**Apple harvesting robot: product brief**

**Who and why**
- A growers' cooperative with its own workshop will build these for its members' orchards.
- Pickers are hard to find at peak. The robot drives along the row, picks apples and fills the bin that it carries. An attendant stays nearby.

**Volume and cost**
- Five a year.
- Material and bought parts under 40,000 euros each.

**Picking**
- Apples of 60 to 90 mm. The hand is rated for 0.7 kg and a 30 N pull to break the stalk.
- The fruit wall's face stands 1.2 m from the middle of the alley. Pick from 0.6 to 2.8 m above the ground.
- One apple every 8 s or faster.
- Under 5% bruised fruit in the bin.

**Bin**
- Standard timber bin: 1,220 wide, 1,160 long and 755 mm high, 55 kg empty.
- It stands on three lengthwise skids, 90 wide and 95 mm high: one in the middle and one along each side.
- Carries 400 kg of fruit. The robot picks the bin up from the ground and sets it down without a tractor.

**Moving**
- No wider than 1.7 m with the wheels straight.
- Turns into the next row within an outside radius of 4.5 m, bin included.
- 4 km/h on the level, and up 4° of grass with a full bin.
- At most 850 kg with an empty bin, for the farm trailer.

**Running**
- An 8 h shift away from the mains; refuelling is allowed.
- Works in rain and wet grass.
- Worn parts can be replaced in season from dealers' stock.

**Safety**
- Emergency stop to ISO 13850, within reach from every side and from a distance.
- Stops for a person in its path, ahead or behind.
- Stays on its wheels with a full bin raised.

**Design reasoning**

**Where a 1.2 m bin can go**

The bin decides the layout. Full, it weighs 455 kg, or 4.46 kN, and is 1,220 wide. Between the wheels, a 1,700 limit leaves 240 mm a side, while a 650 by 195 tyre turned 30° sweeps nearly 500. So the bin rides behind the rear axle on forks, which can also take it from the ground. The price is overhang: its middle lies 1,010 behind the axle, a tipping moment of 4.5 kN m.

The generators and the battery therefore go forward. One generator stands over the nose, with five 15 mm steel plates, 87 kg together, below it. I estimate that the front axle keeps 2.1 kN with the bin full and raised. The plates supply about 1.1 kN of that (87 kg × 2.95 m / 2.2 m).

With front steering alone, 36° of lock swings the nose corner round at 5.1 m. Steering both axles puts the turning centre abreast of mid-wheelbase, and the bin's outer corner then passes at about 3.8 m. That is worth a second actuator and tie rod.

**Reaching the fruit wall**

The shoulder stands at 1,720, about midway up the picking band. A six-axis arm with this reach would take most of the cost aim, so I use three servos: slew, tilt, and one that unfolds the links. Two level rods keep the tool parallel. A 20-tooth pinion on the upper arm turns a 50-tooth gear on the forearm, so the wrist runs out 1,220 mm within a band about 240 wide; slew corrects the rest. Links of 560 and 880 and a 515 tool reach 1.88 m from the tilt axis.

Fingers need room round each apple and another drive. A suction cup needs neither: 60 kPa on a 40 mm circle holds 75 N against the 30 N pull.

- Tilt: weight takes about 43 N m at full reach (4.7 kg at 0.93 m on average) and the pull 56 (30 N × 1.88 m). Together that is 99. The drive is rated 108 (2.4 N m × 50 × 0.9), and its peak is 150.
- Slew: a sideways pull takes about 56 N m, nearly the whole rating of 57; the peak is 100.
- Reach: the tool does not turn, so 30 N asks at most 27 N m of 108.
- Elbow bearings: the pull and weights make 65 N m over 18 mm between centres, 3.6 kN on each 6203 against 4.75 static. This is the tightest margin among the arm's bearings.

Crossed-roller rings carry slew and reach, and two flange units carry tilt. The carbon tubes are wound mostly at 45°, because the folded links twist them.

**From hand to bin**

The bin's middle is 3.1 m behind the shoulder, beyond the arm. The arm drops each apple on a cleated belt beside the chassis, which climbs 25° to the tower. Cleats are 121 mm apart, enough for a 90 mm apple. With an apple of 0.3 kg on each of 19 cleats, climb and friction take about 50 N, or 1.4 N m at 27 mm, of the motor's 3.5. A padded chute, two steps and a turning tray spread the fruit, and a sensor lets the bin sink as it fills.

**Lifting 455 kg**

A hydraulic mast brings oil near fruit. I choose a worm winch with a brake and one 40 kN webbing strap. With about 45 kg of carriage it lifts 4.9 kN of a rated 6, over 1,320 mm in 44 s. At the bottom the fork tops are 60 above the ground and the bin's floor is at 95, so the 12 mm end chocks pass under it.

Each fork is 50 by 50 by 4 steel tube. Half the bin at 645 mm gives 138 MPa at the root on the tube alone, and welded heels stiffen it there. The tower's two 50 by 50 by 3 posts would see 194 MPa at their feet if they stood free, too much for welded 6061. Two long braces from the nose to the tower top take that load, at about 1 kN each. They also carry the arm's table, a shelf and the conveyor.

**Grass, slopes and a shift without mains**

Fully loaded I count on 1,157 kg. Four degrees takes 0.79 kN and rolling on grass, at 8%, another 0.91. Two rear wheels at 320 N m on a 325 radius give 1.97 kN. Top speed is 5 km/h. Turning the loaded rear wheels at a standstill would need about 1.1 kN m (9.2 kN × 0.6 friction × 0.2 m), and the actuator's peak is 520 N m, so the robot steers only while rolling. The front axle swings ±5° to keep four wheels down.

The 1.1 kW pump would use 8.8 kWh a shift, nearly four of my 2.4 kWh batteries, so petrol generators supply the power. One could run both pump and charger (10 A of 15). The second keeps the pump's starting surge off the charger, at a cost of 32 kg. Arm, controls and conveyor draw at most 20.5 A against 18 A of charge. That takes 20 of 50 Ah in 8 h and leaves 30 Ah for creeping, lifting and hauling, about 27 minutes at full draw (84 A, less the 18 of charge).

**What five a year allows**

No tooling pays except a small mould for the silicone cup, needed only until a catalogue cup replaces it. The chassis is laser-cut 5052 sheet, folded and welded, with sawn 6061 tube. Steel of the same thickness would add about 190 kg and break the mass limit. Axles and lift are welded S355, where loads are concentrated. Joint plates are milled for their pilots and dowels, pins and hubs are turned, and the tool housing is printed in PA12. Drives, bearings, wheels, generators and controllers are catalogue items, for price and for spares.

Because slew stops at ±135°, hose and cables pass the joints in open loops held by screwed saddles or by ties on the tubes, with no slip ring.

**Building and mending it**

The chassis is welded on a level fixture. Lamps, weights, cabinet, battery and generators follow, then the axles, built on the bench. Braces, carriage, rails and winch come next, then filler, conveyor, stand, turret and links. The arm's cables go in last, and then the laptop's cover goes on. For service the axles unbolt, the turret cover comes off with five screws and one cable tie, the kingpins have grease nipples and the belt is spliced in place.

**Check against the brief**

- Cost: not costed; the parts list has to be priced against the 40,000 euros before release. The three-servo arm, folded sheet and catalogue drives serve it.
- Fruit size, 0.7 kg and 30 N: met on paper for a short tug, with slew at 56 N m and tilt at 99 against peaks of 100 and 150. Both are close to their ratings, and the elbow bearings have a margin of 1.3. The cup's 75 N needs a full seal, still to be tried on apples.
- Picking band: met on the left; at 1.2 m the cup covers 0.3 to 3.1 m. The opposite wall takes a pass of its own.
- 8 s an apple: to be tested. The joint moves take about 4 s at 90°/s, before ramps, vision and grip.
- Bruising: to be tested, and my main worry. Fruit drops about 0.35 m from the belt onto 15 mm of foam. If over 5% bruises, the foam must be thicker or the drop shorter.
- Bin: 400 kg met at rest (4.9 kN of the winch's 6, 138 MPa of the forks' 355), with jolts and weld fatigue on grass still to be worked out; holding it if the strap breaks missed. Lifting it from rough grass is to be tested, since the lowered forks are only 10 mm above the ground and the chocks pass 23 below the bin's floor. There is one strap and no second catch, so nobody may stand under a raised bin. Before release the carriage needs a catch that holds it if the strap breaks; the jolt on rails and posts has to be worked out, and the catch tried with a full bin.
- Width: met, 1.52 m of 1.7 (1,320 track and a 195 tyre).
- Turning: met, about 3.8 m of 4.5.
- Speed and slope: met, 5 km/h against 4 and 1.97 kN against 1.7.
- Mass: met. The budget is 760 kg with the bin, front weights and filler; I expect about 757, against 850 allowed.
- Shift: to be tested; the current balance is close.
- Rain: to be tested. The cabinet is IP65, but the vision laptop is not sealed, so a cover of 2 mm sheet stands over it, with a fabric flap that the attendant lifts to reach the keys. Cover and flap end 6 mm above the desk and the keyboard lies 21 above it, so while the flap hangs down, slanting rain can reach it only by the two cable slots, 35 high, and the narrow open corners behind the screen. Nothing holds the flap's lower edge against wind, and the router's Wi-Fi has to come in through the flap, since the rest of the cover is metal. Whether the laptop stays dry there, cool enough in the sun and in touch with the router has to be tried. The rain ratings of the pump, the motors, the arm's drives and the router, which all stand outside the cabinet, are still to be checked.
- Spares: partly missed. Bearings, seals and tyres are standard sizes, but the suction cup comes from our own mould, so spare ones must be kept. Before release a 40 mm catalogue cup must replace it; its seal on apples and its hold against the 30 N pull are still to be tried, since it may grip a smaller circle. Dealers' stock of the drives is still to be checked.
- Stops: missed on the arm's side and behind the bin, the rest to be tested. There are four buttons, a radio stop and scanners ahead and behind. The rear button is 1.4 m ahead of the bin's back edge, out of reach from behind, so a fifth must be added there. The stop circuit's performance level under ISO 13850 has to be worked out, and so does how the rear scanner tells a person from a bin on the ground that the robot backs up to. No scanner is dedicated to the arm's side. The cup can pass there at 3 m/s (1.57 rad/s × 1.88 m), so the robot needs a third scanner before release, to stop the arm for a person there; its place, its field and the arm's stopping distance have to be worked out, and whether leaves trip it has to be tested.
- Stability: to be tested. I estimate that it tips backward at about 19° with the bin raised. The sideways angle is still to be worked out, with the arm out and the front axle free to swing.

The model still has the moulded cup, and it lacks the carriage catch, the third scanner and the fifth button.

design.py (build123d, millimetres) builds the pieces and their assembly, and ends with product, the parts list, where each made piece names the folder of its shop programs. Its other words: bodies: what moves as one, the first standing still; joins: how the copies of a body hold; joints: a tree, each at 0 in the pose drawn; stops: copies that meet at the end of a range; loops: pins that close a linkage; couples: gears, screws, belts and cables; rolls: how it runs on the floor; cables: drawn only; order: each copy with the way it comes from, and how far; show: about six seconds of the product at work; along: threaded on before the wire is fixed; carries: the load of its use; yearly: how many are made in a year; spec: the ratings, loads, sizes and flows of such a product; drives: what moves each axis; tools: tool points with their payload; harnesses: wires and cables with their ends, holds and runs, cut to length. Part 1 of 6:

FILE: design.py
"""Apple harvesting robot: four-wheel-steered carrier, folding suction arm, cleated conveyor and bin lift."""
from contextlib import contextmanager
from math import acos, atan2, cos, degrees, hypot, pi, radians, sin, sqrt, tan

from build123d import *


X, Y, Z = Vector(1, 0, 0), Vector(0, 1, 0), Vector(0, 0, 1)  # x across, y rearward from the front axle
BOTH = (-1, 1)
STANDING = (Align.CENTER, Align.CENTER, Align.MIN)
HANGING = (Align.CENTER, Align.CENTER, Align.MAX)


def circle_of(d, count, start=0):
    """The places on a bolt circle."""
    return [(d / 2 * cos(radians(start + k * 360 / count)), d / 2 * sin(radians(start + k * 360 / count))) for k in range(count)]


def corners(wide, long, at=(0, 0)):
    """The places of a rectangular bolt pattern."""
    return [(at[0] + i * wide / 2, at[1] + j * long / 2) for i in BOTH for j in BOTH]


# Metric fasteners by thread size
PITCH = {3: 0.5, 4: 0.7, 5: 0.8, 6: 1, 8: 1.25, 10: 1.5, 12: 1.75, 20: 2.5}
CLEAR = {3: 3.4, 4: 4.5, 5: 5.5, 6: 6.6, 8: 9, 10: 11, 12: 13}
CORE = {3: 2.5, 4: 3.3, 5: 4.2, 6: 5, 8: 6.8, 10: 8.5, 12: 10.2}
FLATS = {4: 7, 5: 8, 6: 10, 8: 13, 10: 16, 12: 18, 20: 30}
HEX_HEAD = {6: 4, 8: 5.3, 10: 6.4, 12: 7.5}
CAP_HEAD = {3: (5.5, 2.5), 4: (7, 3), 5: (8.5, 4), 6: (10, 5), 8: (13, 6), 10: (16, 8)}
NUT_HIGH = {4: (3.2, 5), 5: (4.7, 6.2), 6: (5.2, 7), 8: (6.8, 9.2), 10: (8.4, 11.4), 12: (10.8, 14.4), 20: (18, 24)}
KEYS = {5: (5, 3, 2.3), 6: (6, 3.5, 2.8), 8: (7, 4, 3.3)}  # DIN 6885 by width: height, depth in the shaft and in the hub
LEAD_IN, FIT_K5, FIT_M6, SEAT_PRESS = 0.5, 0.01, 0.02, 0.03  # bearings sit between shoulders, on ground journals and in N7 or P7 seats
CRUSH_D = {6: 12, 10: 16}  # holes for the sleeves that keep a bolt from crushing a tube
DOWEL, DOWEL_TIGHT, DOWEL_SLIP = (6, 20), 5.98, 6.02  # ISO 2338 m6, and its reamed holes

# Chassis
HALF, TRUSS_T, TRUSS_R, TRUSS_FLANGE = 375, 6, 9, 50
INSIDE = HALF - TRUSS_T
NOSE_Y, SPLICE_Y, TOWER_Y = -1200, 780, 2460
TRUSS_TOP, NOSE_BOTTOM, REAR_BOTTOM, ARCH_TOP = 710, 450, 435, 584
TUBE, TUBE_WALL, SMALL_TUBE, VENT_D = 50, 3, 40, 6
TAIL_Y = TOWER_Y + TUBE
DECK_T, DECK_R = 5, 7
FRONT_FLOOR, MID_FLOOR, REAR_FLOOR = NOSE_BOTTOM + DECK_T, 600, REAR_BOTTOM + DECK_T
FLOOR_END, NOSE_DECK_END, LIP = -550, -1010, 42
MID_FROM, MID_TO, MID_FLANGE = -330, 750, 50
MID_BOLTS = [(y, 630) for y in (-275, 70, 440)]
ARCH = [(-545, NOSE_BOTTOM, 30), (-450, ARCH_TOP, 70), (520, ARCH_TOP, 70), (625, REAR_BOTTOM, 30)]
FRONT_WINDOWS = [
    [(-480, 645), (-750, 645), (-585, 500)],
    [(-785, 642), (-645, 500), (-905, 500)],
    [(-835, 648), (-1075, 648), (-952, 512)],
    [(-1162, 662), (-1050, 562), (-1162, 562)],
    [(-1035, 542), (-1096, 542), (-1096, 505), (-995, 505)],
    [(-1178, 556), (-1105, 498), (-1178, 498)],
]
WEB_TOP, WEB_BOTTOM, WEB_PITCH, WEB_BASE = 638, 478, 440, 350
REAR_WINDOWS = [
    *[[(y - WEB_BASE / 2, WEB_TOP), (y + WEB_BASE / 2, WEB_TOP), (y, WEB_BOTTOM)] for y in (1140, 1140 + WEB_PITCH)],
    *[[(y - WEB_BASE / 2, WEB_BOTTOM), (y + WEB_BASE / 2, WEB_BOTTOM), (y, WEB_TOP)] for y in (1360, 1360 + WEB_PITCH)],
    [(860, WEB_BOTTOM), (1095, WEB_BOTTOM), (920, WEB_TOP), (860, WEB_TOP)],
    [(1845, WEB_TOP), (2050, WEB_TOP), (2050, WEB_BOTTOM), (2020, WEB_BOTTOM)],
    [(2090, WEB_TOP), (2400, WEB_TOP), (2190, WEB_BOTTOM), (2090, WEB_BOTTOM)],
    [(2450, WEB_TOP), (2450, WEB_BOTTOM + 25), (2275, WEB_BOTTOM + 25)],
]
CROSS_MEMBERS = [(-420, 660), *[(y, REAR_FLOOR + TUBE / 2) for y in (825, 2060, TOWER_Y - TUBE / 2)]]
LAMP_X, LAMP_Z, LAMP_SIZE = 316, 558, (96, 198, 35)
LAMP_Y = NOSE_Y + 30
LAMP_SCREWS, LAMP_SOCKETS = [(-22, 78), (22, -78)], (0, -40)
LAMP_BOLTS = [(y, 672) for y in (-1135, -1065, -1025)]
THIN_T, THIN_R = 3, 4
NOSE_EDGE_HOLES = [(NOSE_Y + 14, z) for z in (595, 635)]
# Front weights balance the bin, as on a tractor with rear forks: five plates under the nose's floor. With a full bin at the top the front axle keeps 2.1 kN, and a fifth
# of the whole weight once fuelled. That holds the nose down with 4.6 kN m against the 3.2 of peak drive, and at rest on slopes of up to 19 degrees
WEIGHT, WEIGHT_BOLTS, SOCKET_ROOM = (580, 258, 15), (-255, 255), 28
DECK_WINDOWS = [((-240, -110), (1620, 1990)), ((-70, 190), (1870, 1990)), ((-170, 170), (2110, 2270)), ((30, 190), (900, 1380))]

# Braces, shelves and tower
SLOPE, BRACE_DEEP, BRACE_T = 25, 50, 10
BRACE_FROM = -876  # where the brace's centre line crosses the top of the truss


def on_brace(y, above=0):
    """The place (y, z) on the brace's centre line, or that far above it, measured square to it."""
    return y, TRUSS_TOP + (y - BRACE_FROM) * tan(radians(SLOPE)) + above / cos(radians(SLOPE))


FOOT_BOLTS = [(-938, 672), (-860, 672)]
SPLICE_BOLTS = [on_brace(SPLICE_Y + dy) for dy in (-85, -45, 45, 85)]
HEAD_BOLTS = [on_brace(TOWER_Y - dy) for dy in (80, 30)]
TABLE_TOP, TABLE_FROM, TABLE_TO, SHELF_STEP = 1260, -50, 240, 1200
SHELF_SHIFTS = [Vector(0, dy, dy * tan(radians(SLOPE))) for dy in (0, SHELF_STEP)]
SHELF_BOLTS = [on_brace(y) for y in (-20, 170)]
TOWER_TOP, TOP_BEAM_WALL = 2410, 6
DIAGONAL_Z = 1060
CROSS_TUBE, CROSS_FROM, CROSS_TO = 25, 1500, 2280
MAST_TUBE, MAST_FROM, MAST_TOP, POST_X = 25, 2270, 3160, INSIDE - TUBE / 2
MID_POST_X = INSIDE - SMALL_TUBE / 2
MAST_WALL, MAST_BOLTS = 2, (2290, 2340)
AERIALS = [(-22, 35, 0), (0, 65, 28)]  # x, y, lean

# Axles and wheels; a knuckle's x runs outward from its kingpin
TYRE_D, TYRE_W, RIM_D = 650, 195, 406
WHEELBASE, TRACK, KING_X = 2200, 1320, 450
AXLE_Z = TYRE_D / 2
FRONT_STEER, REAR_STEER, SWING = -6, -18, 5
FRONT_LOCK, REAR_LOCK = 36, -34  # the right wheel, when it is the inner one of the tightest turn
BEAM_HALF, BEAM_W, BEAM_H, PLATE_T, WEB_T, WEB_HALF = 485, 160, 220, 12, 5, 280
BEAM_IN = BEAM_H / 2 - PLATE_T
BEAM_SCREWS = [(x, y) for x in (-300, -200, 200, 300) for y in (-40, 40)]
KING_D, KING_HEAD_D, KING_HEAD_T, KING_PCD = 20, 58, 6, 42
BUSH_D, BUSH_FLANGE_D, BUSH_GAP, BUSH_PLAY = 25, 40, 4, 0.4
THRUST_D, THRUST_T, GREASE_HOLE = 35, 1, 3  # AS 2035 thrust washer
EAR_TOP = BEAM_IN - BUSH_GAP
EAR_IN = EAR_TOP - PLATE_T
STEER_ARM, ACTUATOR_Y, EYE_HOLE = 150, 140, 12.2
ACTUATOR_X = {"front": 0, "rear": 20}  # both locks of each axle lie within the actuator's 360 to 520 between eyes
FRONT_EYE, REAR_EYE = Vector(-75, 180), Vector(85, 160)  # Ackermann steering arms: the four wheels turn about one centre, abreast of the middle of the wheelbase
EYE_WASHER = 2.5
FACE_X, FACE_T, FACE_W = 60, 15, 108
PIVOT_Z = AXLE_Z + 145
RIB_X, RIB_FROM, RIB_TAB, TAB_PLAY = 72, -8, (30, 80), 0.3  # heights from the pivot
STOP_X, BUFFER_T = 300, 15
HOUSING_PCD, HOUSING_PILOT, HOUSING_FROM, HOUSING_FLANGE, HOUSING_TO = 96, 70, 67, 86, 175
TAPER_BORE, TAPER_D, TAPER_W, SEAL_BORE, SEAL_W = 35, 62, 18, 45, 8  # 32007 taper-roller bearing, 45 x 62 x 8 seal
CONE_FROM, CONE_TO = 77, 165
SHAFT_D, HUB_FACE, HUB_PILOT, WHEEL_PCD = 30, 235, 60, 114.3  # car wheel 5 x 114.3, offset 25, which keeps the rear tyres off the trusses at full lock
WHEEL_DISC, WHEEL_PITCH, WHEEL_SEAT_D, WHEEL_BOLT_LONG = 13, 1.5, 22, 27  # M12 x 1.5 wheel bolts on 60 degree seats
CASTLE_NUT, LOCK_PIN = (16, 22, 4.5), (4, 30)  # DIN 935 M20: height under the slots, height, slot; ISO 8752 pin
GEARBOX_SCREWS, OUTPUT_WHEEL_T = corners(70, 130), 20
TIMBER, TIMBER_X, TIMBER_Z, TIMBER_BOLTS = (90, 45, 300), 430, 25, (-75, 75)

# Lift
RAIL_W, RAIL_H, RAIL_WALL, RAIL_FROM, RAIL_TO = 60, 35, 6, 255, 2360
RAIL_Y = TAIL_Y + RAIL_W / 2
LUG_Z = (950, 1500, 2140)
ROLLER_Z, ROLLER_D, ROLLER_W, ROLLER_BORE = (1600, 2280), 47, 14, 20  # 6204 ball bearing
LIFT_DOWN, LIFT_UP = 1290, 30
RAIL_STOPS = (ROLLER_Z[0] - LIFT_DOWN - ROLLER_D / 2 - 8, ROLLER_Z[1] + LIFT_UP + ROLLER_D / 2 + 8)
FORK_X, FORK_TOP, FORK_LONG, FORK_WALL = 300, 1350, 1330, 4
CHOCK, CHOCK_PLAY, HEEL_T, HEEL_R = (12, 45, 12), 30, 5, 40
GUIDE_SECTION, GUIDE_Y, GUIDE_PLAY, GUIDE_FLARE = (4, 30), (2680, 3300), 20, 25
UPRIGHT_FROM, UPRIGHT_TO = FORK_TOP - TUBE, 2330
APRON_FROM, APRON_TO, APRON_T = 1335, 1650, 6
APRON_FLANGE, APRON_R = 70, 9  # its foot is folded back and welded between the heels, to hold the forks square against side loads
ROLLER_SPACER, ROLLER_THREAD = 19, 27
STRAP_W, STRAP_R, STRAP_PIN_D, ANCHOR_Z = 48, 55, 20, 1615
WINCH_Y, WINCH_Z, CHEEK_X, WINCH_CHEEK_T = TOWER_Y + TUBE / 2, 2293, 45, 8
WINCH_SHAFT_D, DRUM_D, DRUM_FLANGE_D = 30, 80, 124
DRUM_PIN, DRUM_PIN_AT, DRUM_FLAT, STRAP_T = (10, 70), (0, 33), 25.4, 2.5  # the strap's sewn eye lies on a flat, sunk within the drum's round
WINCH_INSERT = (WINCH_SHAFT_D, 45, 40, 6, 8)  # bore, diameter and length, then its set screw
WINCH_SCREWS = corners(83, 83)  # UCF206 flange unit
BIN_W, BIN_L, BIN_H, BIN_BOARD, BIN_SKID, BIN_Y = 1220, 1160, 660, 20, 95, 2630  # it passes the rear tyres at full lock
SKID_W, BIN_MIDDLE = 90, BIN_Y + BIN_L / 2

# Conveyor; its y runs up the slope from the lower pulley
BELT_ROOM, BELT_W, BELT_T, CENTRES, PULLEY_D, JOURNAL_D = 110, 100, 2, 2300, 50, 15
CLEAT_H, CLEATS = 42, 38
STAND_OFF, CONVEYOR_Y = 25, 600
SIDE_OUT = BELT_ROOM / 2 + THIN_T
CONVEYOR_X = -(HALF + BRACE_T + STAND_OFF + SIDE_OUT)
SIDE_LOW, SIDE_HIGH, SKIRT_HIGH = -85, 48, 90
MOUNT_Y, BED_Y = (400, 1150, 1700), (170, 400, 1100, 1200, 1700, 2130)
BED_FROM, BED_GAP, BED_R = 50, 24, 5  # the bed is two like halves, end for end; water and leaves drop through the gap
SKIRT_RIVETS = [(y, 37) for y in range(60, 2200, 520)]
UNIT_SPAN, PULLEY_UNIT_D, PULLEY_INSERT = 68, 36, (JOURNAL_D, 22, 19, 4, 4)  # two-bolt flange unit
TAKE_UP, JACK, JACK_Y, JACK_SCREWS = (-22, 8), (40, 16, 14), 40, [(s * 13, 0) for s in BOTH]  # the idler's travel is 1.3% of the centres
CROWN, CROWN_LONG = 0.5, 25  # keeps the belt on the middle of its pulleys
PAD_RIVETS, RIVET_D, RIVET_HOLE = [(-30, -8), (30, -8)], 5, 5.2
GUARD_RIVETS, HOOD_RIVETS = [(-72, -8), (215, -62)], [(CENTRES + 20, -66), (CENTRES + 62, -30)]
GEARMOTOR_SCREWS = corners(46, 46)
BELT_MOTOR_SCREWS = [(CENTRES + y, z) for y, z in GEARMOTOR_SCREWS]

# Bin filler; its x runs down the chute to the middle of the bin. It passes fruit of up to 100 mm, and the camera leaves larger ones on the tree
CHUTE_W, CHUTE_HIGH, CHUTE_SLOPE, CHUTE_Z, CHUTE_BACK, PAD_T = 150, 80, 10, 2020, 65, 15
CASCADE_X, CASCADE_Z, STEP_Z, STEP_HIGH, STEP_SLOPE, STEP_PAD_LONG = (-297, -33), (1606, 2065), (1809, 1654), 250, 15, 115
SPREADER_X, SPREADER_W, SPREADER_HIGH, SPREADER_SLOPE, SPREADER_Z = (-180, 400), 360, 75, 7, 1462
JIB_Z, JIB_FOOT, JIB_BOLTS, JIB_END = TOWER_TOP - TUBE / 2, (88, TUBE, 8), corners(64, 24), BIN_MIDDLE - 45
FILLER_PLATE_T, FILLER_TUBE, FILLER_PLUG, FILLER_PINS, SPINDLE_PIN = 6, 40, (-143, -73), (-128, -88), (6, 40)  # heights from the gearmotor's face
FILLER_TOP = JIB_Z + SMALL_TUBE / 2 + FILLER_PLATE_T
TOWER_DRIVER_Y, LEVEL_SENSOR_Y = 2820, 2730

# Arm stand and turret
STAND_LEFT, STAND_RIGHT, STAND_DEEP, STAND_T, STAND_KNEE, STAND_TOP = -331, 114, 270, 6, 1343, 1555
SLEW_X, SLEW_Y = 10, 95
STAND_RIDGE = STAND_LEFT + STAND_TOP - STAND_KNEE
STAND_BOLTS = corners(340, 190, (-110, SLEW_Y))
STAND_SCREWS = (-80, 10, 100)
JOINT_T = 15
RING_BORE, RING_D, RING_T, RING_SUNK = 55, 120, 15, 2  # RU85 crossed-roller ring
RING_TOP = RING_T - RING_SUNK
RING_OUTER, RING_INNER = circle_of(105, 8, 22.5), circle_of(65, 8, 22.5)
PLANET_FLANGE, PLANET_PILOT, PLANET_SHAFT, PLANET_LONG = 90, 80, 20, 105  # PLF80 planetary gearbox
PLANET_SCREWS = circle_of(100, 4, 45)
CLAMP_SCREW = Vector(12.5, 4, 13 - PLANET_LONG)  # in the slit collar that grips the motor's shaft
SERVO_400, SERVO_750 = (60, 50, 70, 14, 125), (80, 70, 90, 19, 125)  # flange, pilot, bolt circle, shaft, length
ENCODER_CAP, HUB_TOP, HUB_SPIGOT = 14, 30, 40
SHOULDER_Z, SHOULDER_BACK, TILT, TILT_RANGE, SLEW_RANGE = 1720, 35, 28, (-56, 94), 135
TURRET_Z = STAND_TOP + HUB_TOP
TURRET_TOP = TURRET_Z + JOINT_T
CHEEK_OUT, CHEEK_T, CHEEK_W, CHEEK_EAVES, CHEEK_ROOF = STAND_DEEP / 2, 15, 114, 14, 38  # eaves and roof are heights over the shoulder
CHEEK_RIDGE, CHEEK_R = CHEEK_W / 2 - CHEEK_ROOF + CHEEK_EAVES, 4
CHEEK_DROP = SHOULDER_Z - TURRET_TOP
TURRET_FRONT, TURRET_BACK = SHOULDER_BACK - CHEEK_W / 2, SHOULDER_BACK + CHEEK_W / 2
MOTOR_PLATE_OUT, MOTOR_PLATE_TOP, MOTOR_PLATE_SUNK = 265, 57, 6
CHEEK_Y = [s * (CHEEK_OUT - CHEEK_T / 2) for s in BOTH]
UPRIGHT_Y = [*CHEEK_Y, MOTOR_PLATE_OUT - CHEEK_T / 2]
CHEEK_SCREWS, CHEEK_DOWELS = (-40, 0, 40), (-20, 20)
TILT_UNIT, TILT_UNIT_SCREWS, TILT_INSERT = (113, 60, 11, 25.5), circle_of(90, 2), (PLANET_SHAFT, 30, 33, 6, 8)  # UCFL204 flange unit: long, wide, flange, housing
CRADLE_EAR_IN, CRADLE_EAR_T, CRADLE_EAR_R = CHEEK_OUT + TILT_INSERT[2], 12, 33
CRADLE_EAR_OUT = CRADLE_EAR_IN + CRADLE_EAR_T
TRUNNION_D, TRUNNION_FLANGE_D, TRUNNION_FLANGE_T, TRUNNION_LONG, DRIVE_HUB_LONG = 36, 62, 8, 24, 79
TRUNNION_SCREWS = circle_of(50, 6)
TILT_SHAFT_ENDS, TILT_KEYS = (-250, 222), (-186, 200)
DECK_TOP, EAR_SCREWS, EAR_DOWELS = 82, (-26, 0, 26), (-13, 13)
DRIVER_SIZE, DRIVER_SCREWS, SLEW_DRIVER_X = (150, 97, 36), corners(142, 84), -200
HEAD_DRIVER_SIZE, HEAD_DRIVER_SCREWS, HEAD_DRIVER_GRIP = (162, 94, 28), corners(148, 80), 25
HEAD_DRIVERS = [(-115, 1617, 0), (328, 1600, 180)]  # y from the slew axis, z, turn
WALL_OUT, WALL_BOTTOM, WALL_TOP, WALL_WINDOW = TURRET_FRONT - STAND_T, 1570, SHOULDER_Z + 12, ((-116, 15), (1668, 1712))
WALL_CHEEK_SCREWS, WALL_FOOT_SCREWS = (-45, -15), (160, 225)  # heights over the shoulder; y
WALL_SCREWS = [(y, SHOULDER_Z + z) for y in CHEEK_Y for z in WALL_CHEEK_SCREWS] + [(y, TURRET_Z + JOINT_T / 2) for y in WALL_FOOT_SCREWS]
HOOD_GAP, HOOD_TIP, HOOD_TAB, HOOD_TAB_HIGH, HOOD_SCREWS = 3, 20, (22, 118), 30, [(y, 1673) for y in (38, 102)]
COVER_SKIRT, COVER_ARCH, COVER_SCREW_Z = 1560, (40, 1668), -75  # the cables leave under the arch
LOOM_REACH, LOOM_SCREWS = 215, [(79, y) for y in (-45, 12)]
# Screwed tie saddles hold both ends of each moving cable loop: x, y and the cable's heading
SADDLE_T, SADDLE_SCREWS, FOOT_SADDLE, LOOM_SADDLE = 3, [(0, s * 13) for s in BOTH], (102, SLEW_Y, 25), (0, -25, 90)
TURRET_SADDLE, CRADLE_SADDLES = (106, -101, 0), [(20, 40, 90), (32, -80, 115), (82, -160, 130)]

# Links, in the plane of the tilted deck: x backward along the tool, z up from the deck
POST_AT, UPPER_ARM, FOREARM = Vector(75, -240), 560, 880
UPPER_ANGLE, FORE_ANGLE, REACH_RANGE = -61, 120, 107
MODULE, PINION_TEETH, GEAR_TEETH, GEAR_T, BACKLASH = 1.5, 20, 50, 12, 0.08  # only the teeth are induction-hardened, to 50 HRC
GEAR_CENTRES = MODULE * (PINION_TEETH + GEAR_TEETH) / 2
TAIL, LEVER = Vector(165, -30), Vector(96, 72)
ELBOW_AT = POST_AT + Vector(UPPER_ARM, 0).rotate(Axis.Z, UPPER_ANGLE)
GEAR_AT = ELBOW_AT - X * GEAR_CENTRES
WRIST_AT = GEAR_AT + Vector(FOREARM, 0).rotate(Axis.Z, FORE_ANGLE)
POST_D, POST_TOP, POST_FLANGE_T = 54, 117, 8
# The carbon tubes are wound mostly at 45 degrees (G 25 GPa): the upper arm twists 1 degree at 30 N m, and a 0.7 kg fruit lowers the cup by 8 mm
UPPER_TUBE, FORE_TUBE, CARBON_WALL, SOCKET_FROM, FITTING_LONG = 22, 24, 3, 28, 68
PIN_D, LINK_BEARING_D, LINK_BEARING_W, COLLAR_D = 17, 30, 7, 21  # 6903 ball bearing, at the wrist
ELBOW_BEARING_D, ELBOW_BEARING_W = 40, 12  # 6203 ball bearing: a 30 N tug at full reach puts 3.6 kN on each, of 4.75 static
PIN_JOURNAL, LINK_SEAT, ELBOW_SEAT = PIN_D + FIT_K5, LINK_BEARING_D - 0.02, ELBOW_BEARING_D - SEAT_PRESS  # N7, P7
CROSS_PIN, CROSS_PIN_LONG = 5, 28  # ISO 8752 spring pin
FITTING_T, LINK_T, BLOCK_T, LEVER_T = 28, 30, 34, 10
LOW_FITTING_Z = 25
LINK_Z = LOW_FITTING_Z + FITTING_T + 1
TOP_FITTING_Z = LINK_Z + LINK_T + 1
PINION_Z = TOP_FITTING_Z + FITTING_T
BLOCK_Z = PINION_Z + GEAR_T + 1  # gears, forearm and lever are stacked
BEARING_SUNK = 2
LEVER_Z = BLOCK_Z + BLOCK_T + 2
WRIST_Z = 51
GEAR_SCREWS, GEAR_COUNTERBORE = circle_of(51, 4, 45), (8, 4.5)
NIP_GAP, NIP_WALL, NIP_FOOT, NIP_SCREWS = 1.5, 2.5, 4, [(x, -20) for x in (38, 52)]
ROD_END_6, ROD_END_12 = (6, 9, 20, 36), (12, 16, 32, 54)  # ISO 12240-4: bore, ball width, head, length
ROD_DROP = 20
ANCHOR_T, ANCHOR_SCREWS = 20, (-77, -53)
TOOL_FROM, TOOL_LONG, TOOL_W, TOOL_LOW, TOOL_HIGH, TOOL_WALL = 385, 88, 66, -18, 51, 3
TOOL_BACK = 6
LID_SCREWS = corners(TOOL_LONG - 12, TOOL_W - 12, (TOOL_LONG / 2, 0))
CAMERA_Z, CAMERA, STEM_D, STEM_LONG = 29, (23, 42, 42), 14, 20
CUP_FROM, CUP_LONG, CUP_D, APPLE_D = 6, 36, 40, 78
GLUE, TOOL_TUBE, TOOL_TUBE_WALL = 0.5, 24, 1.5  # a bonded socket is this much wider than its tube
POST_SOCKET = UPPER_TUBE + GLUE / 2  # reamed, to set the two tubes parallel
# The 6.5 m vacuum line passes 160 l/min with the cup at 25 kPa, enough for a gap of 0.18 mm all round the lip
HOSE_D, HOSE_BORE, ELBOW_THREAD, ELBOW_BORE, ELBOW_DROP, ELBOW_REACH = 12, 9, (14, 1.5, 8), 7, 18, 30

# Supply, vacuum and controls
GENERATOR_SIZE, GENERATOR_Y, GENERATOR_FEET, MOUNT_H = (510, 410, 430), (-780, -95), (400, 260), 25
WEIGHT_Y = [GENERATOR_Y[0] + s * GENERATOR_FEET[1] / 2 for s in BOTH]
EARTH_TERMINAL, EARTH_STUD = Vector(216, 140, 30), Vector(300, 40)  # on a generator's frame, and on the deck under it
CABINET_X, CABINET_Y, CABINET_H, CABINET_WALL, CABINET_LID = (-320, -120), (255, 855), 405, 4, 40
CABINET_FEET = corners(100, 400, (-205, 500))
BATTERY_AT, BATTERY_SIZE = (230, 470), (170, 400, 240)
CHARGER_AT, CHARGER_SIZE = (200, 165), (230, 80, 150)
DESK_X, DESK_Y, DESK_LEG = (-112, 290), (235, 705), 170
BATTERY_FEET, CHARGER_FEET = corners(120, 340, BATTERY_AT), [(CHARGER_AT[0] + s * 85, CHARGER_AT[1]) for s in BOTH]
DESK_FEET, DESK_SCREW, LAPTOP_PAD_T = [(x, DESK_Y[1] + 24) for x in (195, 265)], (-146, 310), 3
# The laptop's rain cover; heights are over the desk
RAIN_X, RAIN_Y, RAIN_HIGH, RAIN_EDGE = (-190, 185), (283, 672), 242, 6
RAIN_FEET, RAIN_SLOT = [(-95, 670), (160, 670), (160, 283)], ((-50, 95), 35)
RAIN_SCREWS, FLAP_SCREWS = [(x, y + 13) for x, y in RAIN_FEET], [(RAIN_X[1] - 12, y) for y in (310, 477, 645)]
PUMP_AT, FILTER_AT, VALVE_AT = (40, 1560), (-190, 1420), (-190, 1130)
PUMP_FEET, FILTER_FEET, VALVE_FEET = corners(170, 170, PUMP_AT), [(FILTER_AT[0], FILTER_AT[1] + s * 35) for s in BOTH], [(VALVE_AT[0] + s * 25, VALVE_AT[1]) for s in BOTH]
MID_DECK_SCREWS, REAR_DECK_SCREWS = CABINET_FEET + BATTERY_FEET + CHARGER_FEET + DESK_FEET, PUMP_FEET + FILTER_FEET + VALVE_FEET
BUTTON_X, BUTTON_Y, BUTTON_HOLE = 340, 930, 22.5
NOSE_BUTTON, TAIL_BUTTON = (-983, 672), (TOWER_Y - 45, 1000)  # y, z on the right side
NOSE_SCANNER, TAIL_SCANNER, RADIO_STOP_AT = (-150, -1155), (0, 2360), (-50, 1220)
DESK_UNITS = {"Laptop charger": (50, 380), "CAN adapter": (130, 380)}  # under the desk
# Small bought units: case, and the distance between two M5 holes in its base
CASES = {"Scanner": ((80, 80, 50), 50), "Radio stop": ((80, 120, 50), 90), "Laptop charger": ((50, 90, 30), 60), "CAN adapter": ((50, 90, 30), 60),
         "Tower driver": ((70, 110, 40), 70), "Level sensor": ((50, 36, 30), 20)}
OUTLET_AT, OUTLET_THREAD, MAINS_PLUG_LONG = Vector(230, -135, 345), (36, 2, 14), 62  # IP66 socket with a thread for the plug's locking ring
RADIO_X, RADIO_SIZE = (180, 290), (56, 70, 62)


def case_feet(name, at=(0, 0)):
    return [(at[0], at[1] + s * CASES[name][1] / 2) for s in BOTH]


def saddle_holes(*saddles):
    return [Vector(x, y) + Vector(screw).rotate(Axis.Z, heading) for x, y, heading in saddles for screw in SADDLE_SCREWS]


# Inside the cabinet
PANEL_X, PANEL_Y, PANEL_Z, UNIT_Z, UNIT_HIGH, UNIT_TAB = -183, (286, 824), (742, 982), 835, 110, 26
PANEL_T = 6
PANEL_SCREWS = [(y, z) for y in (354, 754) for z in (158, 330)]  # over the deck
UNIT_SIZES = {"Converter": (40, 90), "Safety relay": (45, 90), "Power unit": (100, 60), "Motor controller": (58, 90), "Wheel controller": (58, 90)}  # wide, deep
UNITS = [("Converter", 310), ("Safety relay", 497), ("Power unit", 574), ("Motor controller", 658), ("Wheel controller", 722), ("Motor controller", 786)]
UNIT_SCREWS = [(0, s * (UNIT_HIGH / 2 + 19)) for s in BOTH]
BOARD_Y, BOARD_SIZE, BOARD_T, BOARD_POST = 402, (130, 90), 1.6, 10
BOARD_SCREWS = corners(BOARD_SIZE[0] - 10, BOARD_SIZE[1] - 34) + [(0, -24)]
GLAND_PITCH, GLAND_Z, UPPER_GLAND_Z = 1.5, 650, 692
GLANDS = {12: (5.7, 15), 16: (9, 19), 20: (12, 24), 25: (16, 29)}  # by thread: cable, across flats
LOWER_ENTRIES = {"lamps": 12, "laptop": 12, "router": 12, "valve": 12, "left stop": 12, "right stop": 12, "arm": 16,
                 "battery plus": 20, "front steering": 16, "rear steering": 16, "left wheel": 25, "right wheel": 25, "winch": 20}
UPPER_ENTRIES = {"nose scanner": 12, "nose stop": 12, "radio stop": 12, "tail scanner": 12, "tail stop": 12, "tower": 16, "battery minus": 20}
ENTRIES = {**LOWER_ENTRIES, **UPPER_ENTRIES}
ENTRY_Y = dict(zip(ENTRIES, [*range(340, 440, 33), *range(505, 737, 33), 802, *range(432, 521, 22), 545, 604]))
ENTRY_Z = {name: UPPER_GLAND_Z if name in UPPER_ENTRIES else GLAND_Z for name in ENTRIES}
MID_DECK_ENTRIES = {"front steering": (-140, 150)}
REAR_DECK_ENTRIES = {"left wheel": (-60, 1790), "right wheel": (60, 1790), "rear steering": (-140, WHEELBASE + ACTUATOR_Y)}
TRAY_X, TRAY_Y, TRAY_Z, LANES, TIE_ROWS = (210, 350), (805, 2080), REAR_FLOOR + TUBE, (244, 280, 316), ((1200, 1650, 1950), (1200, 1500, 1950), (1050,))

# Sockets of bought units, each in its own piece: plug, mouth, way out
SHROUDS = {"M8": (12,), "M12": (16,), "M17": (22,), "M23": (29,), "SMA": (7,), "fitting": (20,), "SB175": (60, 30), "XT60": (19, 12), "XT90": (25, 14),
           "lead": (20,), "lead 9": (28,), "ferrule 1": (22, 22), "ferrule 2": (36, 20), "ferrule 9": (70, 16), "USB-B": (16, 16), "USB-C": (13, 8),
           "Powerpole 2x5": (43, 19), "Micro-Fit": (10, 10), "Powerpole 2x2": (19, 19)}


def servo_sockets(servo, plug, back):
    return {"motor": (plug, (servo[0] / 2 + 10, 0, -back), X)}


def edge_sockets(side, **sockets):
    """Sockets in the upper (1) or lower (-1) edge of a cabinet unit, each as plug, x and height over the plate."""
    return {name: (plug, (x, side * (UNIT_HIGH / 2 + 8), z), Y * side) for name, (plug, x, z) in sockets.items()}


SIGNAL, MOTOR = "Micro-Fit 2x2", "Powerpole 2x5"  # cores of 0.25 mm2 are folded double in Powerpole contacts
SOCKETS = {
    "Charger": {"mains": ("lead 3", (CHARGER_AT[0] - 125, CHARGER_AT[1], 40), -X), "out": ("M23 2", (CHARGER_AT[0] - 123, CHARGER_AT[1], 110), -X)},
    "Battery": {name: (plug, (BATTERY_AT[0] - 95, y, 170), -X) for name, plug, y in (("charge", "M23 2", 320), ("main", "SB175", 580))},
    "Vacuum pump": {"mains": ("lead 3", (PUMP_AT[0], PUMP_AT[1] - 145, 520), -Y), "in": ("fitting", (PUMP_AT[0] - 155, PUMP_AT[1], 380), -X)},
    "Vacuum filter": {name: ("fitting", (FILTER_AT[0], FILTER_AT[1] + s * 72, 260), Y * s) for name, s in (("in", -1), ("out", 1))},
    "Vacuum valve": {"coil": ("M12 4", (VALVE_AT[0], VALVE_AT[1] - 30, 100), -Y),
                     **{name: ("fitting", (VALVE_AT[0], VALVE_AT[1] + s * 37, 45), Y * s) for name, s in (("cup", -1), ("pump", 1))}},
    "Actuator body": {"motor": ("M17 5", (35, 0, -66), -X)},
    "Wheel motor": {"motor": ("lead 9", (0, 74, 62), Z)},
    "Winch gearmotor": {"motor": ("M23 12", (-190, -58, 108), Z)},
    **{name: {"motor": ("M17 5", (-60, -34, 62), Z)} for name in ("Belt gearmotor", "Filler gearmotor")},
    "Servo 400 W": servo_sockets(SERVO_400, "M17 9", 50),
    "Servo 750 W": servo_sockets(SERVO_750, "M23 9", 50),
    "Head driver": {name: (plug, (x, y, -13), -Z) for name, plug, x, y in (("upper", "M17 4", -47, 30), ("motor", "M23 9", -14, 1), ("lower", "M17 4", -47, 1))},
    "Servo driver": {name: (plug, (-67, y, 20), -X) for name, plug, y in (("upper", "M17 4", 33), ("motor", "M23 9", 0), ("lower", "M17 4", -33))},
    "Lamp": {name: ("M12 4", (0, 12, z), Y) for name, z in zip(("supply", "through"), LAMP_SOCKETS)},
    "Stop button": {"contacts": ("M12 4", (0, 0, -48), -Z)},
    "Scanner": {"link": ("M12 4", (0, -48, 22), -Y)},
    "Radio stop": {"link": ("M12 4", (0, -68, 22), -Y)},
    "Laptop charger": {"in": ("M12 4", (0, 53, 15), Y), "usb": ("USB-C", (0, -47, 15), -Y)},
    "CAN adapter": {"in": ("M12 4", (0, 53, 15), Y), "usb": ("USB-B", (0, -47, 15), -Y)},
    "Tower driver": {"supply": ("M17 4", (0, -65, 20), -Y), "filler": ("M17 5", (0, 65, 20), Y), "belt": ("M17 5", (-45, -20, 20), -X), "level": ("M12 4", (43, 10, 20), X)},
    "Level sensor": {"link": ("M12 4", (0, 0, 42), Z)},
    "Satellite receiver": {"data": ("M8 4", (0, -43, 25), -Y)},
    "Router": {"data": ("M8 4", (0, -43, 25), -Y), "supply": ("M12 4", (0, 43, 25), Y), **{f"aerial {k + 1}": ("SMA", (12, 24 * k - 12, 68), Z) for k in range(2)}},
    "Converter": edge_sockets(1, supply=("XT60", 0, 22), out=(SIGNAL, 0, 70)),
    "Safety relay": {**edge_sockets(1, supply=(SIGNAL, -10, 70), coils=(SIGNAL, 10, 70)),
                     **edge_sockets(-1, left=(SIGNAL, 10, 22), right=(SIGNAL, -12, 22), nose=(SIGNAL, 10, 48), tail=(SIGNAL, -12, 48),
                                    ahead=(SIGNAL, 15, 76), radio=(SIGNAL, 0, 76), behind=(SIGNAL, -15, 76))},
    "Power unit": {**edge_sockets(1, converter=("XT60", 36, 22), steering=("XT90", 12, 22), wheels=("ferrule 2", -12, 22), lift=("XT90", -36, 22), coils=(SIGNAL, 40, 52),
                                  bus=(SIGNAL, 0, 54)),
                   **edge_sockets(-1, arm=("Powerpole 2x2", 10, 24), tower=("Powerpole 2x2", 34, 24), plus=("ferrule 1", -30, 44), minus=("ferrule 1", -30, 16))},
    "Motor controller": {**edge_sockets(1, supply=("XT90", -12, 22), bus=(SIGNAL, 0, 80)), **edge_sockets(-1, a=(MOTOR, 16, 32), b=(MOTOR, -16, 32))},
    "Wheel controller": {**edge_sockets(1, supply=("ferrule 2", -12, 26), bus=(SIGNAL, 0, 80)), **edge_sockets(-1, a=("ferrule 9", 17, 44), b=("ferrule 9", -17, 44))},
}


# ---------------------------------------------------------------- sketches and features


def face_at(origin, normal=Z, row=None):
    return Plane(origin=origin, z_dir=normal, x_dir=row)


def rounded(points, r=0):
    """A polygon whose corners have the radius r, or the radius that a point gives as its third number."""
    edges, ends = [], []
    for k, point in enumerate(points):
        here, radius = Vector(*point[:2]), point[2] if len(point) > 2 else r
        back, on = [(Vector(*points[(k + i) % len(points)][:2]) - here).normalized() for i in BOTH]
        half = acos(max(-1, back.dot(on))) / 2
        ends.append((here + back * (radius / tan(half)), here + on * (radius / tan(half))))
        if radius:
            edges.append(Edge.make_three_point_arc(ends[k][0], here + (back + on).normalized() * (radius / sin(half) - radius), ends[k][1]))
    edges += [Edge.make_line(a[1], b[0]) for a, b in zip(ends, ends[1:] + ends[:1]) if (a[1] - b[0]).length > 1e-6]
    face = Face(Wire(edges))
    return face if face.normal_at().Z > 0 else -face


def folded(points, t, r):
    """The section of a sheet that is folded to the left at each of these outside corners."""
    line = [Vector(*p) for p in points]
    left = [Z.cross(b - a).normalized() for a, b in zip(line, line[1:])]
    inner = [p + (a + b) * (t / (1 + a.dot(b))) for p, a, b in zip(line, left[:1] + left, left + left[-1:])]
    bent = [0 < k < len(line) - 1 for k in range(len(line))]
    return rounded([(p.X, p.Y, (r + t) * b) for p, b in zip(line, bent)] + [(p.X, p.Y, r * b) for p, b in zip(inner, bent)][::-1])


def belted(circles):
    """The outline of a band round circles (x, y, radius), listed anticlockwise."""
    ways = []
    for a, b in zip(circles, circles[1:] + circles[:1]):
        ways.append(atan2(b[1] - a[1], b[0] - a[0]) - acos((a[2] - b[2]) / hypot(b[0] - a[0], b[1] - a[1])))
    rim = lambda c, angle: (c[0] + c[2] * cos(angle), c[1] + c[2] * sin(angle))
    edges = []
    for k, c in enumerate(circles):
        middle = ways[k - 1] + (ways[k] - ways[k - 1]) % (2 * pi) / 2
        edges.append(Edge.make_three_point_arc(rim(c, ways[k - 1]), rim(c, middle), rim(c, ways[k])))
        edges.append(Edge.make_line(rim(c, ways[k]), rim(circles[(k + 1) % len(circles)], ways[k])))
    return Face(Wire(edges))


def toothed(teeth):
    """The outline of a 20 degree involute gear with a tooth on +x."""
    pitch = MODULE * teeth / 2
    base, root, tip = pitch * cos(radians(20)), pitch - 1.25 * MODULE, pitch + MODULE
    involute = lambda r: tan(acos(min(1, base / r))) - acos(min(1, base / r))
    half = lambda r: (pi * MODULE / 2 - BACKLASH) / (2 * pitch) + involute(pitch) - involute(r)
    flank = lambda r, k, side: (r * cos(2 * pi * k / teeth + side * half(r)), r * sin(2 * pi * k / teeth + side * half(r)))
    low, edges = max(base, root), []
    for k in range(teeth):
        for side in BOTH:
            edges.append(Edge.make_three_point_arc(flank(low, k, side), flank(pitch, k, side), flank(tip, k, side)))
            if root < low:
                edges.append(Edge.make_line(flank(root, k, side), flank(low, k, side)))
        edges.append(Edge.make_three_point_arc(flank(tip, k, -1), flank(tip, k, 0), flank(tip, k, 1)))
        edges.append(Edge.make_three_point_arc(flank(root, k, 1), flank(root, k + 0.5, 0), flank(root, k + 1, -1)))
    return Face(Wire(edges))


def section_of(profile):
    """A turned piece's half section (radius, z), ready to revolve about z."""
    return Plane.XZ * rounded(profile)


def stepped(start, *steps):
    """The outside of a shaft from z = start through steps (diameter, to z), with a lead-in on each outside corner."""
    points, z = [], start
    for k, (d, to) in enumerate(steps):
        rises, falls = k == 0 or steps[k - 1][0] < d - 2 * LEAD_IN, k == len(steps) - 1 or steps[k + 1][0] < d - 2 * LEAD_IN
        ramp = 1 if k and abs(steps[k - 1][0] - d) < 0.1 else 0
        points += [(d / 2 - LEAD_IN, z), (d / 2, z + LEAD_IN)] if rises else [(d / 2, z + ramp)]
        points += [(d / 2, to - LEAD_IN), (d / 2 - LEAD_IN, to)] if falls else [(d / 2, to)]
        z = to
    return points


def bored(start, *steps):
    """A bore from z = start downward through steps (diameter, to z), with a lead-in at each mouth."""
    points = [(d / 2, z) for (d, to), top in zip(steps, [start] + [s[1] for s in steps]) for z in (top, to)]
    (r0, z0), (r1, z1) = points[0], points[-1]
    return [(r0 + LEAD_IN, z0), (r0, z0 - LEAD_IN), *points[1:-1], (r1, z1 + LEAD_IN), (r1 + LEAD_IN, z1)]


def spacer(d, bore, long):
    return stepped(0, (d, long)) + bored(long, (bore, 0))


def turned(profile):
    with BuildPart() as part:
        revolve(section_of(profile), Axis.Z)
    return part.part


def solid(outside):
    return [(0, outside[0][1]), *outside, (0, outside[-1][1])]


def drill(plane, points, d, depth=None, point=False):
    """Holes into a face: through all, flat-bottomed, or ending in the drill's point."""
    with Locations(plane), Locations(*points):
        if depth is None:
            Hole(d / 2, 9000)
        elif point:
            add(Solid.revolve(section_of([(0, 0), (d / 2, 0), (d / 2, -depth), (0, -depth - 0.3 * d)]), 360, Axis.Z), mode=Mode.SUBTRACT)
        else:
            Cylinder(d / 2, depth, align=HANGING, mode=Mode.SUBTRACT)


def tap(plane, points, d, depth):
    """Blind tapped holes, drilled three pitches deeper than the thread."""
    drill(plane, points, CORE[d], depth + 3 * PITCH[d], point=True)
    drill(plane, points, d, depth)


def pierce(points, d):
    """Round holes in a sketch."""
    with Locations(*points):
        Circle(d / 2, mode=Mode.SUBTRACT)


def block(xs, ys, zs, r=0, along=Axis.Z, mode=Mode.ADD):
    """A box between limits, with the edges along one axis rounded."""
    box = Solid.make_box(xs[1] - xs[0], ys[1] - ys[0], zs[1] - zs[0], Plane((xs[0], ys[0], zs[0])))
    add(box.fillet(r, box.edges().filter_by(along)) if r else box, mode=mode)


def boss(at, way, d, long, mode=Mode.ADD):
    add(Solid.make_cylinder(d / 2, long, face_at(at, way)), mode=mode)


def keyway(bore, wide, zs):
    """A hub's keyway on +x, to DIN 6885."""
    block((0, bore / 2 + KEYS[wide][2]), (-wide / 2, wide / 2), zs, mode=Mode.SUBTRACT)


def keyseat(shaft, wide, long, z):
    """A shaft's keyseat on +x, to DIN 6885."""
    seat = face_at((shaft / 2 - KEYS[wide][1], 0, z), X, Z)
    extrude(seat * belted([(s * (long - wide) / 2, 0, wide / 2) for s in BOTH]), wide, dir=X, mode=Mode.SUBTRACT)


def box_section(size, wall):
    with BuildSketch() as section:
        Rectangle(size, size)
        Rectangle(size - 2 * wall, size - 2 * wall, mode=Mode.SUBTRACT)
    return section.sketch


def mirrored(piece, about=Plane.YZ):
    with BuildPart() as other:
        mirror(piece, about)
    return other.part


# ---------------------------------------------------------------- chassis, braces and tower


def truss(y0, y1, bottom, windows, bolts, notches):
    """A left side truss: a pierced web with its top edge folded inward, and notched where a post passes."""
    with BuildPart() as part:
        with BuildSketch(Plane.XZ.offset(-y1)):
            add(folded([(TRUSS_FLANGE, TRUSS_TOP), (0, TRUSS_TOP), (0, REAR_BOTTOM)], TRUSS_T, TRUSS_R))
        extrude(amount=y1 - y0)
        with BuildSketch(Plane.YZ):
            add(rounded([*bottom, (y1, TRUSS_TOP), (y0, TRUSS_TOP)]))
            add([rounded(window, 10) for window in windows], mode=Mode.SUBTRACT)
            if bolts:
                pierce(bolts, CLEAR[8])
        extrude(amount=TRUSS_FLANGE, mode=Mode.INTERSECT)
        for ys in notches:
            block((0, TRUSS_FLANGE), ys, (TRUSS_TOP - 20, TRUSS_TOP), mode=Mode.SUBTRACT)
    return part.part


def make_front_truss_left():
    bottom = [(NOSE_Y, NOSE_BOTTOM), *ARCH, (SPLICE_Y, REAR_BOTTOM)]
    with BuildPart() as part:
        add(truss(NOSE_Y, SPLICE_Y, bottom, FRONT_WINDOWS, MID_BOLTS + FOOT_BOLTS + LAMP_BOLTS, [(SPLICE_Y - SMALL_TUBE / 2 - 1, SPLICE_Y)]))
        drill(Plane.YZ, NOSE_EDGE_HOLES, CLEAR[6])
    return part.part


def make_front_truss_right():
    with BuildPart() as part:
        add(mirrored(make_front_truss_left()))
        drill(Plane.YZ, [NOSE_BUTTON], BUTTON_HOLE)
    return part.part


def make_rear_truss_left():
    notches = [(SPLICE_Y, SPLICE_Y + SMALL_TUBE / 2 + 1), (TOWER_Y - 1, TAIL_Y)]
    with BuildPart() as part:
        add(truss(SPLICE_Y, TAIL_Y, [(SPLICE_Y, REAR_BOTTOM), (TAIL_Y, REAR_BOTTOM)], REAR_WINDOWS, [], notches))
        drill(Plane.XY, [(HALF - BUTTON_X, BUTTON_Y)], BUTTON_HOLE)
    return part.part


def make_rear_truss_right():
    return mirrored(make_rear_truss_left())


def make_front_floor():
    with BuildPart() as part:
        with BuildSketch(Plane.YZ):
            add(folded([(NOSE_Y, 0), (FLOOR_END, 0), (FLOOR_END, LIP)], DECK_T, DECK_R))
        extrude(amount=INSIDE, both=True)
        drill(Plane.XY, corners(*GENERATOR_FEET, (0, GENERATOR_Y[0])), CLEAR[8])
        drill(Plane.XY, [EARTH_STUD + Y * GENERATOR_Y[0]], CLEAR[6])
        drill(Plane.XY, [(x, y) for x in WEIGHT_BOLTS for y in WEIGHT_Y], CLEAR[12])
    return part.part


def make_front_weight():
    with BuildPart() as part:
        with BuildSketch():
            RectangleRounded(*WEIGHT[:2], 20)
            pierce([(x, 0) for x in WEIGHT_BOLTS], CLEAR[12])
            pierce(circle_of(GENERATOR_FEET[0], 2), SOCKET_ROOM)  # for the generator's bolts
        extrude(amount=-WEIGHT[2])
    return part.part


def make_nose_deck():
    with BuildPart() as part:
        with BuildSketch(Plane.YZ):
            add(folded([(NOSE_DECK_END, 0), (NOSE_Y - DECK_T, 0), (NOSE_Y - DECK_T, -LIP)], DECK_T, DECK_R))
        extrude(amount=HALF - TRUSS_FLANGE, both=True)
        with BuildSketch(Plane.XZ.offset(-NOSE_Y)):
            with Locations(*[(s * x, -30) for s in BOTH for x in (200, 255, 305)]):
                Circle(CLEAR[6] / 2)
            with Locations((0, -30)):
                SlotOverall(34, 10)
        extrude(amount=DECK_T, mode=Mode.SUBTRACT)
        drill(Plane.XY, case_feet("Scanner", NOSE_SCANNER), CLEAR[5])
    return part.part


def make_mid_deck():
    top = DECK_T + MID_FLANGE
    with BuildPart() as part:
        with BuildSketch(Plane.XZ.offset(-MID_TO)):
            add(folded([(-INSIDE, top), (-INSIDE, 0), (INSIDE, 0), (INSIDE, top)], DECK_T, DECK_R))
        extrude(amount=MID_TO - MID_FROM)
        drill(Plane.YZ, [(y, z - MID_FLOOR + DECK_T) for y, z in MID_BOLTS], CLEAR[8])
        drill(Plane.XY, corners(*GENERATOR_FEET, (0, GENERATOR_Y[1])) + MID_DECK_SCREWS, CLEAR[8])
        drill(Plane.XY, [EARTH_STUD + Y * GENERATOR_Y[1]], CLEAR[6])
        for name, at in MID_DECK_ENTRIES.items():
            drill(Plane.XY, [at], ENTRIES[name])
    return part.part


def make_rear_deck():
    with BuildPart() as part:
        with BuildSketch():
            with Locations((0, TAIL_Y)):
                Rectangle(2 * INSIDE, TAIL_Y - SPLICE_Y + SMALL_TUBE / 2, align=(Align.CENTER, Align.MAX))
            pierce([(x, WHEELBASE + y) for x, y in BEAM_SCREWS], CLEAR[10])
            pierce(REAR_DECK_SCREWS, CLEAR[8])
            pierce(case_feet("Scanner", TAIL_SCANNER) + case_feet("Radio stop", RADIO_STOP_AT), CLEAR[5])
            pierce([(s * x, y) for s in BOTH for x, y in ((MID_POST_X, SPLICE_Y), (POST_X, WINCH_Y))], VENT_D)  # drains under the mid and tower posts
            hand_room = (TUBE + 8 - INSIDE, INSIDE - TUBE - 8), (TOWER_Y + 6, TAIL_Y + TUBE)  # where the carriage passes
            for (x0, x1), (y0, y1) in (*DECK_WINDOWS, hand_room):
                add(rounded([(x0, y0), (x1, y0), (x1, y1), (x0, y1)], 20), mode=Mode.SUBTRACT)
            for name, at in REAR_DECK_ENTRIES.items():
                pierce([at], ENTRIES[name])
        extrude(amount=DECK_T)
    return part.part


def make_bulkhead():  # carries the front axle's pivot
    top, end = MID_FLOOR - DECK_T - PIVOT_Z, INSIDE - 15
    with BuildPart() as part:
        with BuildSketch():
            add(rounded([(-end, top), (-end, top - 40, 10), (-45, -32, 40), (45, -32, 40), (end, top - 40, 10), (end, top)]))
            pierce([(0, 0)], KING_D)
            pierce(circle_of(KING_PCD, 2), 6)
            pierce([(s * 130, 62) for s in BOTH], 60)
            with Locations(*[(s * RIB_X, sum(RIB_TAB) / 2) for s in BOTH]):
                Rectangle(PLATE_T + TAB_PLAY, RIB_TAB[1] - RIB_TAB[0] + TAB_PLAY, mode=Mode.SUBTRACT)
        extrude(amount=PLATE_T)
    return part.part


def make_pivot_rib():  # two space and square the bulkheads, and box them against the axle's thrust
    half, top = BEAM_W / 2 + BUSH_GAP, MID_FLOOR - DECK_T - PIVOT_Z
    end = [(half, RIB_FROM), (half, RIB_TAB[0]), (half + PLATE_T, RIB_TAB[0]), (half + PLATE_T, RIB_TAB[1]), (half, RIB_TAB[1]), (half, top - 10), (half - 10, top)]
    with BuildPart() as part:
        with BuildSketch(Plane.YZ):
            add(rounded(end + [(-y, z) for y, z in end[::-1]]))
            pierce([(0, sum(RIB_TAB) / 2)], 60)
        extrude(amount=PLATE_T / 2, both=True)
    return part.part


BUFFER_Z = PIVOT_Z - (PIVOT_Z - AXLE_Z - BEAM_H / 2) / cos(radians(SWING)) + (STOP_X + TUBE / 2) * tan(radians(SWING))
AXLE_STOP_LONG = round(MID_FLOOR - DECK_T - BUFFER_Z - BUFFER_T, 1)


def make_axle_stop():
    with BuildPart() as part:
        extrude(box_section(TUBE, TUBE_WALL), AXLE_STOP_LONG)
    return part.part


def make_buffer():
    with BuildPart() as part:
        Box(TUBE, TUBE, BUFFER_T, align=HANGING)
        Box(TUBE - 2 * TUBE_WALL, TUBE - 2 * TUBE_WALL, 20, align=STANDING)
    return part.part


def make_cross_member():
    with BuildPart() as part:
        extrude(Plane.YZ * box_section(TUBE, TUBE_WALL), INSIDE, both=True)
        drill(Plane.XZ.offset(TUBE / 2), [(0, 0)], VENT_D, TUBE_WALL)
    return part.part


def sleeved(face, places, d):
    """Bolt holes across a tube, opened in this face for a crush sleeve."""
    drill(face, [(x, 0) for x in places], CLEAR[d])
    drill(face, [(x, 0) for x in places], CRUSH_D[d], TUBE_WALL)

POST_SLEEVE_LONG, MAST_SLEEVE_LONG = TUBE - TUBE_WALL + 0.5, MAST_TUBE - MAST_WALL + 0.5
RAIL_SLEEVE, POST_SLEEVE, MAST_SLEEVE = [spacer(CRUSH_D[d] - 0.2, CLEAR[d], long) for d, long in ((10, POST_SLEEVE_LONG), (6, POST_SLEEVE_LONG), (6, MAST_SLEEVE_LONG))]


def make_rail_sleeve():
    return turned(RAIL_SLEEVE)


def make_post_sleeve():
    return turned(POST_SLEEVE)


def make_mast_sleeve():
    return turned(MAST_SLEEVE)


def make_top_beam():  # the winch hangs on its middle
    with BuildPart() as part:
        extrude(Plane.YZ * box_section(TUBE, TOP_BEAM_WALL), INSIDE, both=True)
        under, radios = face_at((0, 0, -TUBE / 2), -Z, X), [(x, 0) for x in RADIO_X]
        drill(under, radios, CLEAR[6])
        drill(under, radios, 13, TOP_BEAM_WALL)  # lets the screw and its key through
        drill(Plane.XZ, JIB_BOLTS, CLEAR[8])
    return part.part


MID_POST_LONG = round(on_brace(SPLICE_Y)[1] - REAR_FLOOR)


def make_mid_post():
    with BuildPart() as part:
        extrude(box_section(SMALL_TUBE, TUBE_WALL), MID_POST_LONG)
        drill(Plane.XZ.offset(SMALL_TUBE / 2), [(0, z) for z in (490, 515, 780, 800)], VENT_D, TUBE_WALL)
    return part.part


def make_tower_post():
    with BuildPart() as part:
        extrude(box_section(TUBE, TUBE_WALL), TOWER_TOP - TUBE - REAR_FLOOR)
        for heights, d in ((LUG_Z, 10), (MAST_BOLTS, 6)):
            sleeved(face_at((-TUBE / 2, 0, -REAR_FLOOR), -X, Z), heights, d)
    return part.part


def mitred(size, wall, span, mitre):
    """A square tube along x that fits between two faces a span apart."""
    long = span / cos(radians(mitre))
    with BuildPart() as part:
        extrude(Plane.YZ * box_section(size, wall), long, both=True)
        for s in BOTH:
            split(bisect_by=face_at((s * long / 2, 0, 0), Vector(-s, 0).rotate(Axis.Z, -mitre)))
        drill(Plane.XY.offset(size / 2), [(long / 4, 0)], VENT_D, wall)
    return part.part


CROSS_MITRE = degrees(atan2((CROSS_TO - CROSS_FROM) / cos(radians(SLOPE)), 2 * HALF))
DIAGONAL, CROSS_BRACE = (SMALL_TUBE, TUBE_WALL, 2 * (INSIDE - TUBE), 45), (CROSS_TUBE, TUBE_WALL, 2 * HALF, CROSS_MITRE)


def make_tower_diagonal():
    return mitred(*DIAGONAL)


def make_cross_brace():
    return mitred(*CROSS_BRACE)


def make_splice_gusset():
    edge = BRACE_DEEP / 2
    with BuildPart() as part:
        with BuildSketch(Plane.YZ):
            add(rounded([on_brace(SPLICE_Y + dy, up) for dy, up in ((-105, edge), (-105, -edge), (-20, -90), (20, -90), (105, -edge), (105, edge))], 5))
            pierce(SPLICE_BOLTS, CLEAR[8])
        extrude(amount=TRUSS_T / 2, both=True)
    return part.part


def make_tower_gusset():
    edge, front = BRACE_DEEP / 2, TOWER_Y - 105
    with BuildPart() as part:
        with BuildSketch(Plane.YZ):
            add(rounded([on_brace(front, edge), on_brace(front, -edge), (TAIL_Y - 8, on_brace(front, -edge)[1]), (TAIL_Y - 8, TOWER_TOP), (TOWER_Y, TOWER_TOP)], 5))
            pierce(HEAD_BOLTS, CLEAR[8])
            pierce([(WINCH_Y, z) for z in MAST_BOLTS], CLEAR[6])
        extrude(amount=TRUSS_T / 2, both=True)
    return part.part


def make_lower_brace():
    edge, heel, toe = BRACE_DEEP / 2, -960, -835
    with BuildPart() as part:
        with BuildSketch(Plane.YZ):
            add(rounded([on_brace(heel, edge), (heel, 655), (toe, 655), on_brace(toe, -edge), on_brace(SPLICE_Y - 1, -edge), on_brace(SPLICE_Y - 1, edge)], 5))
            pierce(FOOT_BOLTS + SHELF_BOLTS + SPLICE_BOLTS[:2], CLEAR[8])
        extrude(amount=BRACE_T / 2, both=True)
    return part.part


def make_upper_brace():
    edge, top = BRACE_DEEP / 2, TOWER_Y
    with BuildPart() as part:
        with BuildSketch(Plane.YZ):
            add(rounded([on_brace(SPLICE_Y + 1, edge), on_brace(SPLICE_Y + 1, -edge), on_brace(top, -edge), on_brace(top, edge)], 5))
            pierce(SPLICE_BOLTS[2:] + HEAD_BOLTS + [on_brace(y + SHELF_STEP) for y, z in SHELF_BOLTS], CLEAR[8])
            pierce([on_brace(CONVEYOR_Y + y * cos(radians(SLOPE))) for y in MOUNT_Y], CLEAR[8])
        extrude(amount=BRACE_T / 2, both=True)
    return part.part


def make_shelf_bracket_left():
    top, edge = TABLE_TOP - DECK_T, BRACE_DEEP / 2
    with BuildPart() as part:
        with BuildSketch(Plane.XZ.offset(-TABLE_TO)):
            add(folded([(56, top), (0, top), (0, top - 200)], DECK_T, DECK_R))
        extrude(amount=TABLE_TO - TABLE_FROM)
        with BuildSketch(Plane.YZ):
            add(rounded([(TABLE_FROM, top), (*on_brace(TABLE_FROM, -edge), 5), (*on_brace(TABLE_TO, -edge), 5), (TABLE_TO, top)]))
        extrude(amount=56, mode=Mode.INTERSECT)
        drill(Plane.YZ, SHELF_BOLTS, CLEAR[8])
    return part.part


def make_shelf_bracket_right():
    return mirrored(make_shelf_bracket_left())


def make_shelf():
    front, back, drop, lip_half = TABLE_FROM - 16, TABLE_TO + 16, 48, 335
    with BuildPart() as part:
        with BuildSketch(Plane.YZ):
            add(folded([(back, -drop), (back, 0), (front, 0), (front, -drop)], DECK_T, DECK_R))
        extrude(amount=lip_half, both=True)
        chamfer(part.edges().filter_by(Axis.Y).group_by(Axis.Z)[0], 20)
        block((10 - HALF, HALF - 10), (TABLE_FROM, TABLE_TO), (-DECK_T, 0), 5)
        drill(Plane.XY, STAND_BOLTS, CLEAR[8])
        drill(Plane.XZ, [(x + dx, -30) for x in (-290, 0, 290) for dx in (-12, 12)], CLEAR[6])
    return part.part


def make_lamp_bracket_left():
    low, top, wide = LAMP_Z - LAMP_SIZE[1] / 2, 690, 100
    with BuildPart() as part:
        with BuildSketch(Plane.XY.offset(low)):
            add(folded([(0, -1005), (0, LAMP_Y), (wide, LAMP_Y)], TRUSS_T, TRUSS_R))
        extrude(amount=top - low)
        block((0, 20), (LAMP_Y, 0), (low, 654), mode=Mode.SUBTRACT)
        drill(Plane.YZ, LAMP_BOLTS, CLEAR[8])
        drill(Plane.XZ, [(INSIDE - LAMP_X + s * x, LAMP_Z + z) for x, z in LAMP_SCREWS for s in BOTH], CLEAR[5])
        drill(Plane.XZ, [(INSIDE - LAMP_X, LAMP_Z + z) for z in LAMP_SOCKETS], 20)
    return part.part


def make_lamp_bracket_right():
    return mirrored(make_lamp_bracket_left())


def make_mast():
    with BuildPart() as part:
        extrude(box_section(MAST_TUBE, MAST_WALL), MAST_TOP - MAST_FROM)
        sleeved(face_at((MAST_TUBE / 2, 0, -MAST_FROM), X, Z), MAST_BOLTS, 6)
    return part.part
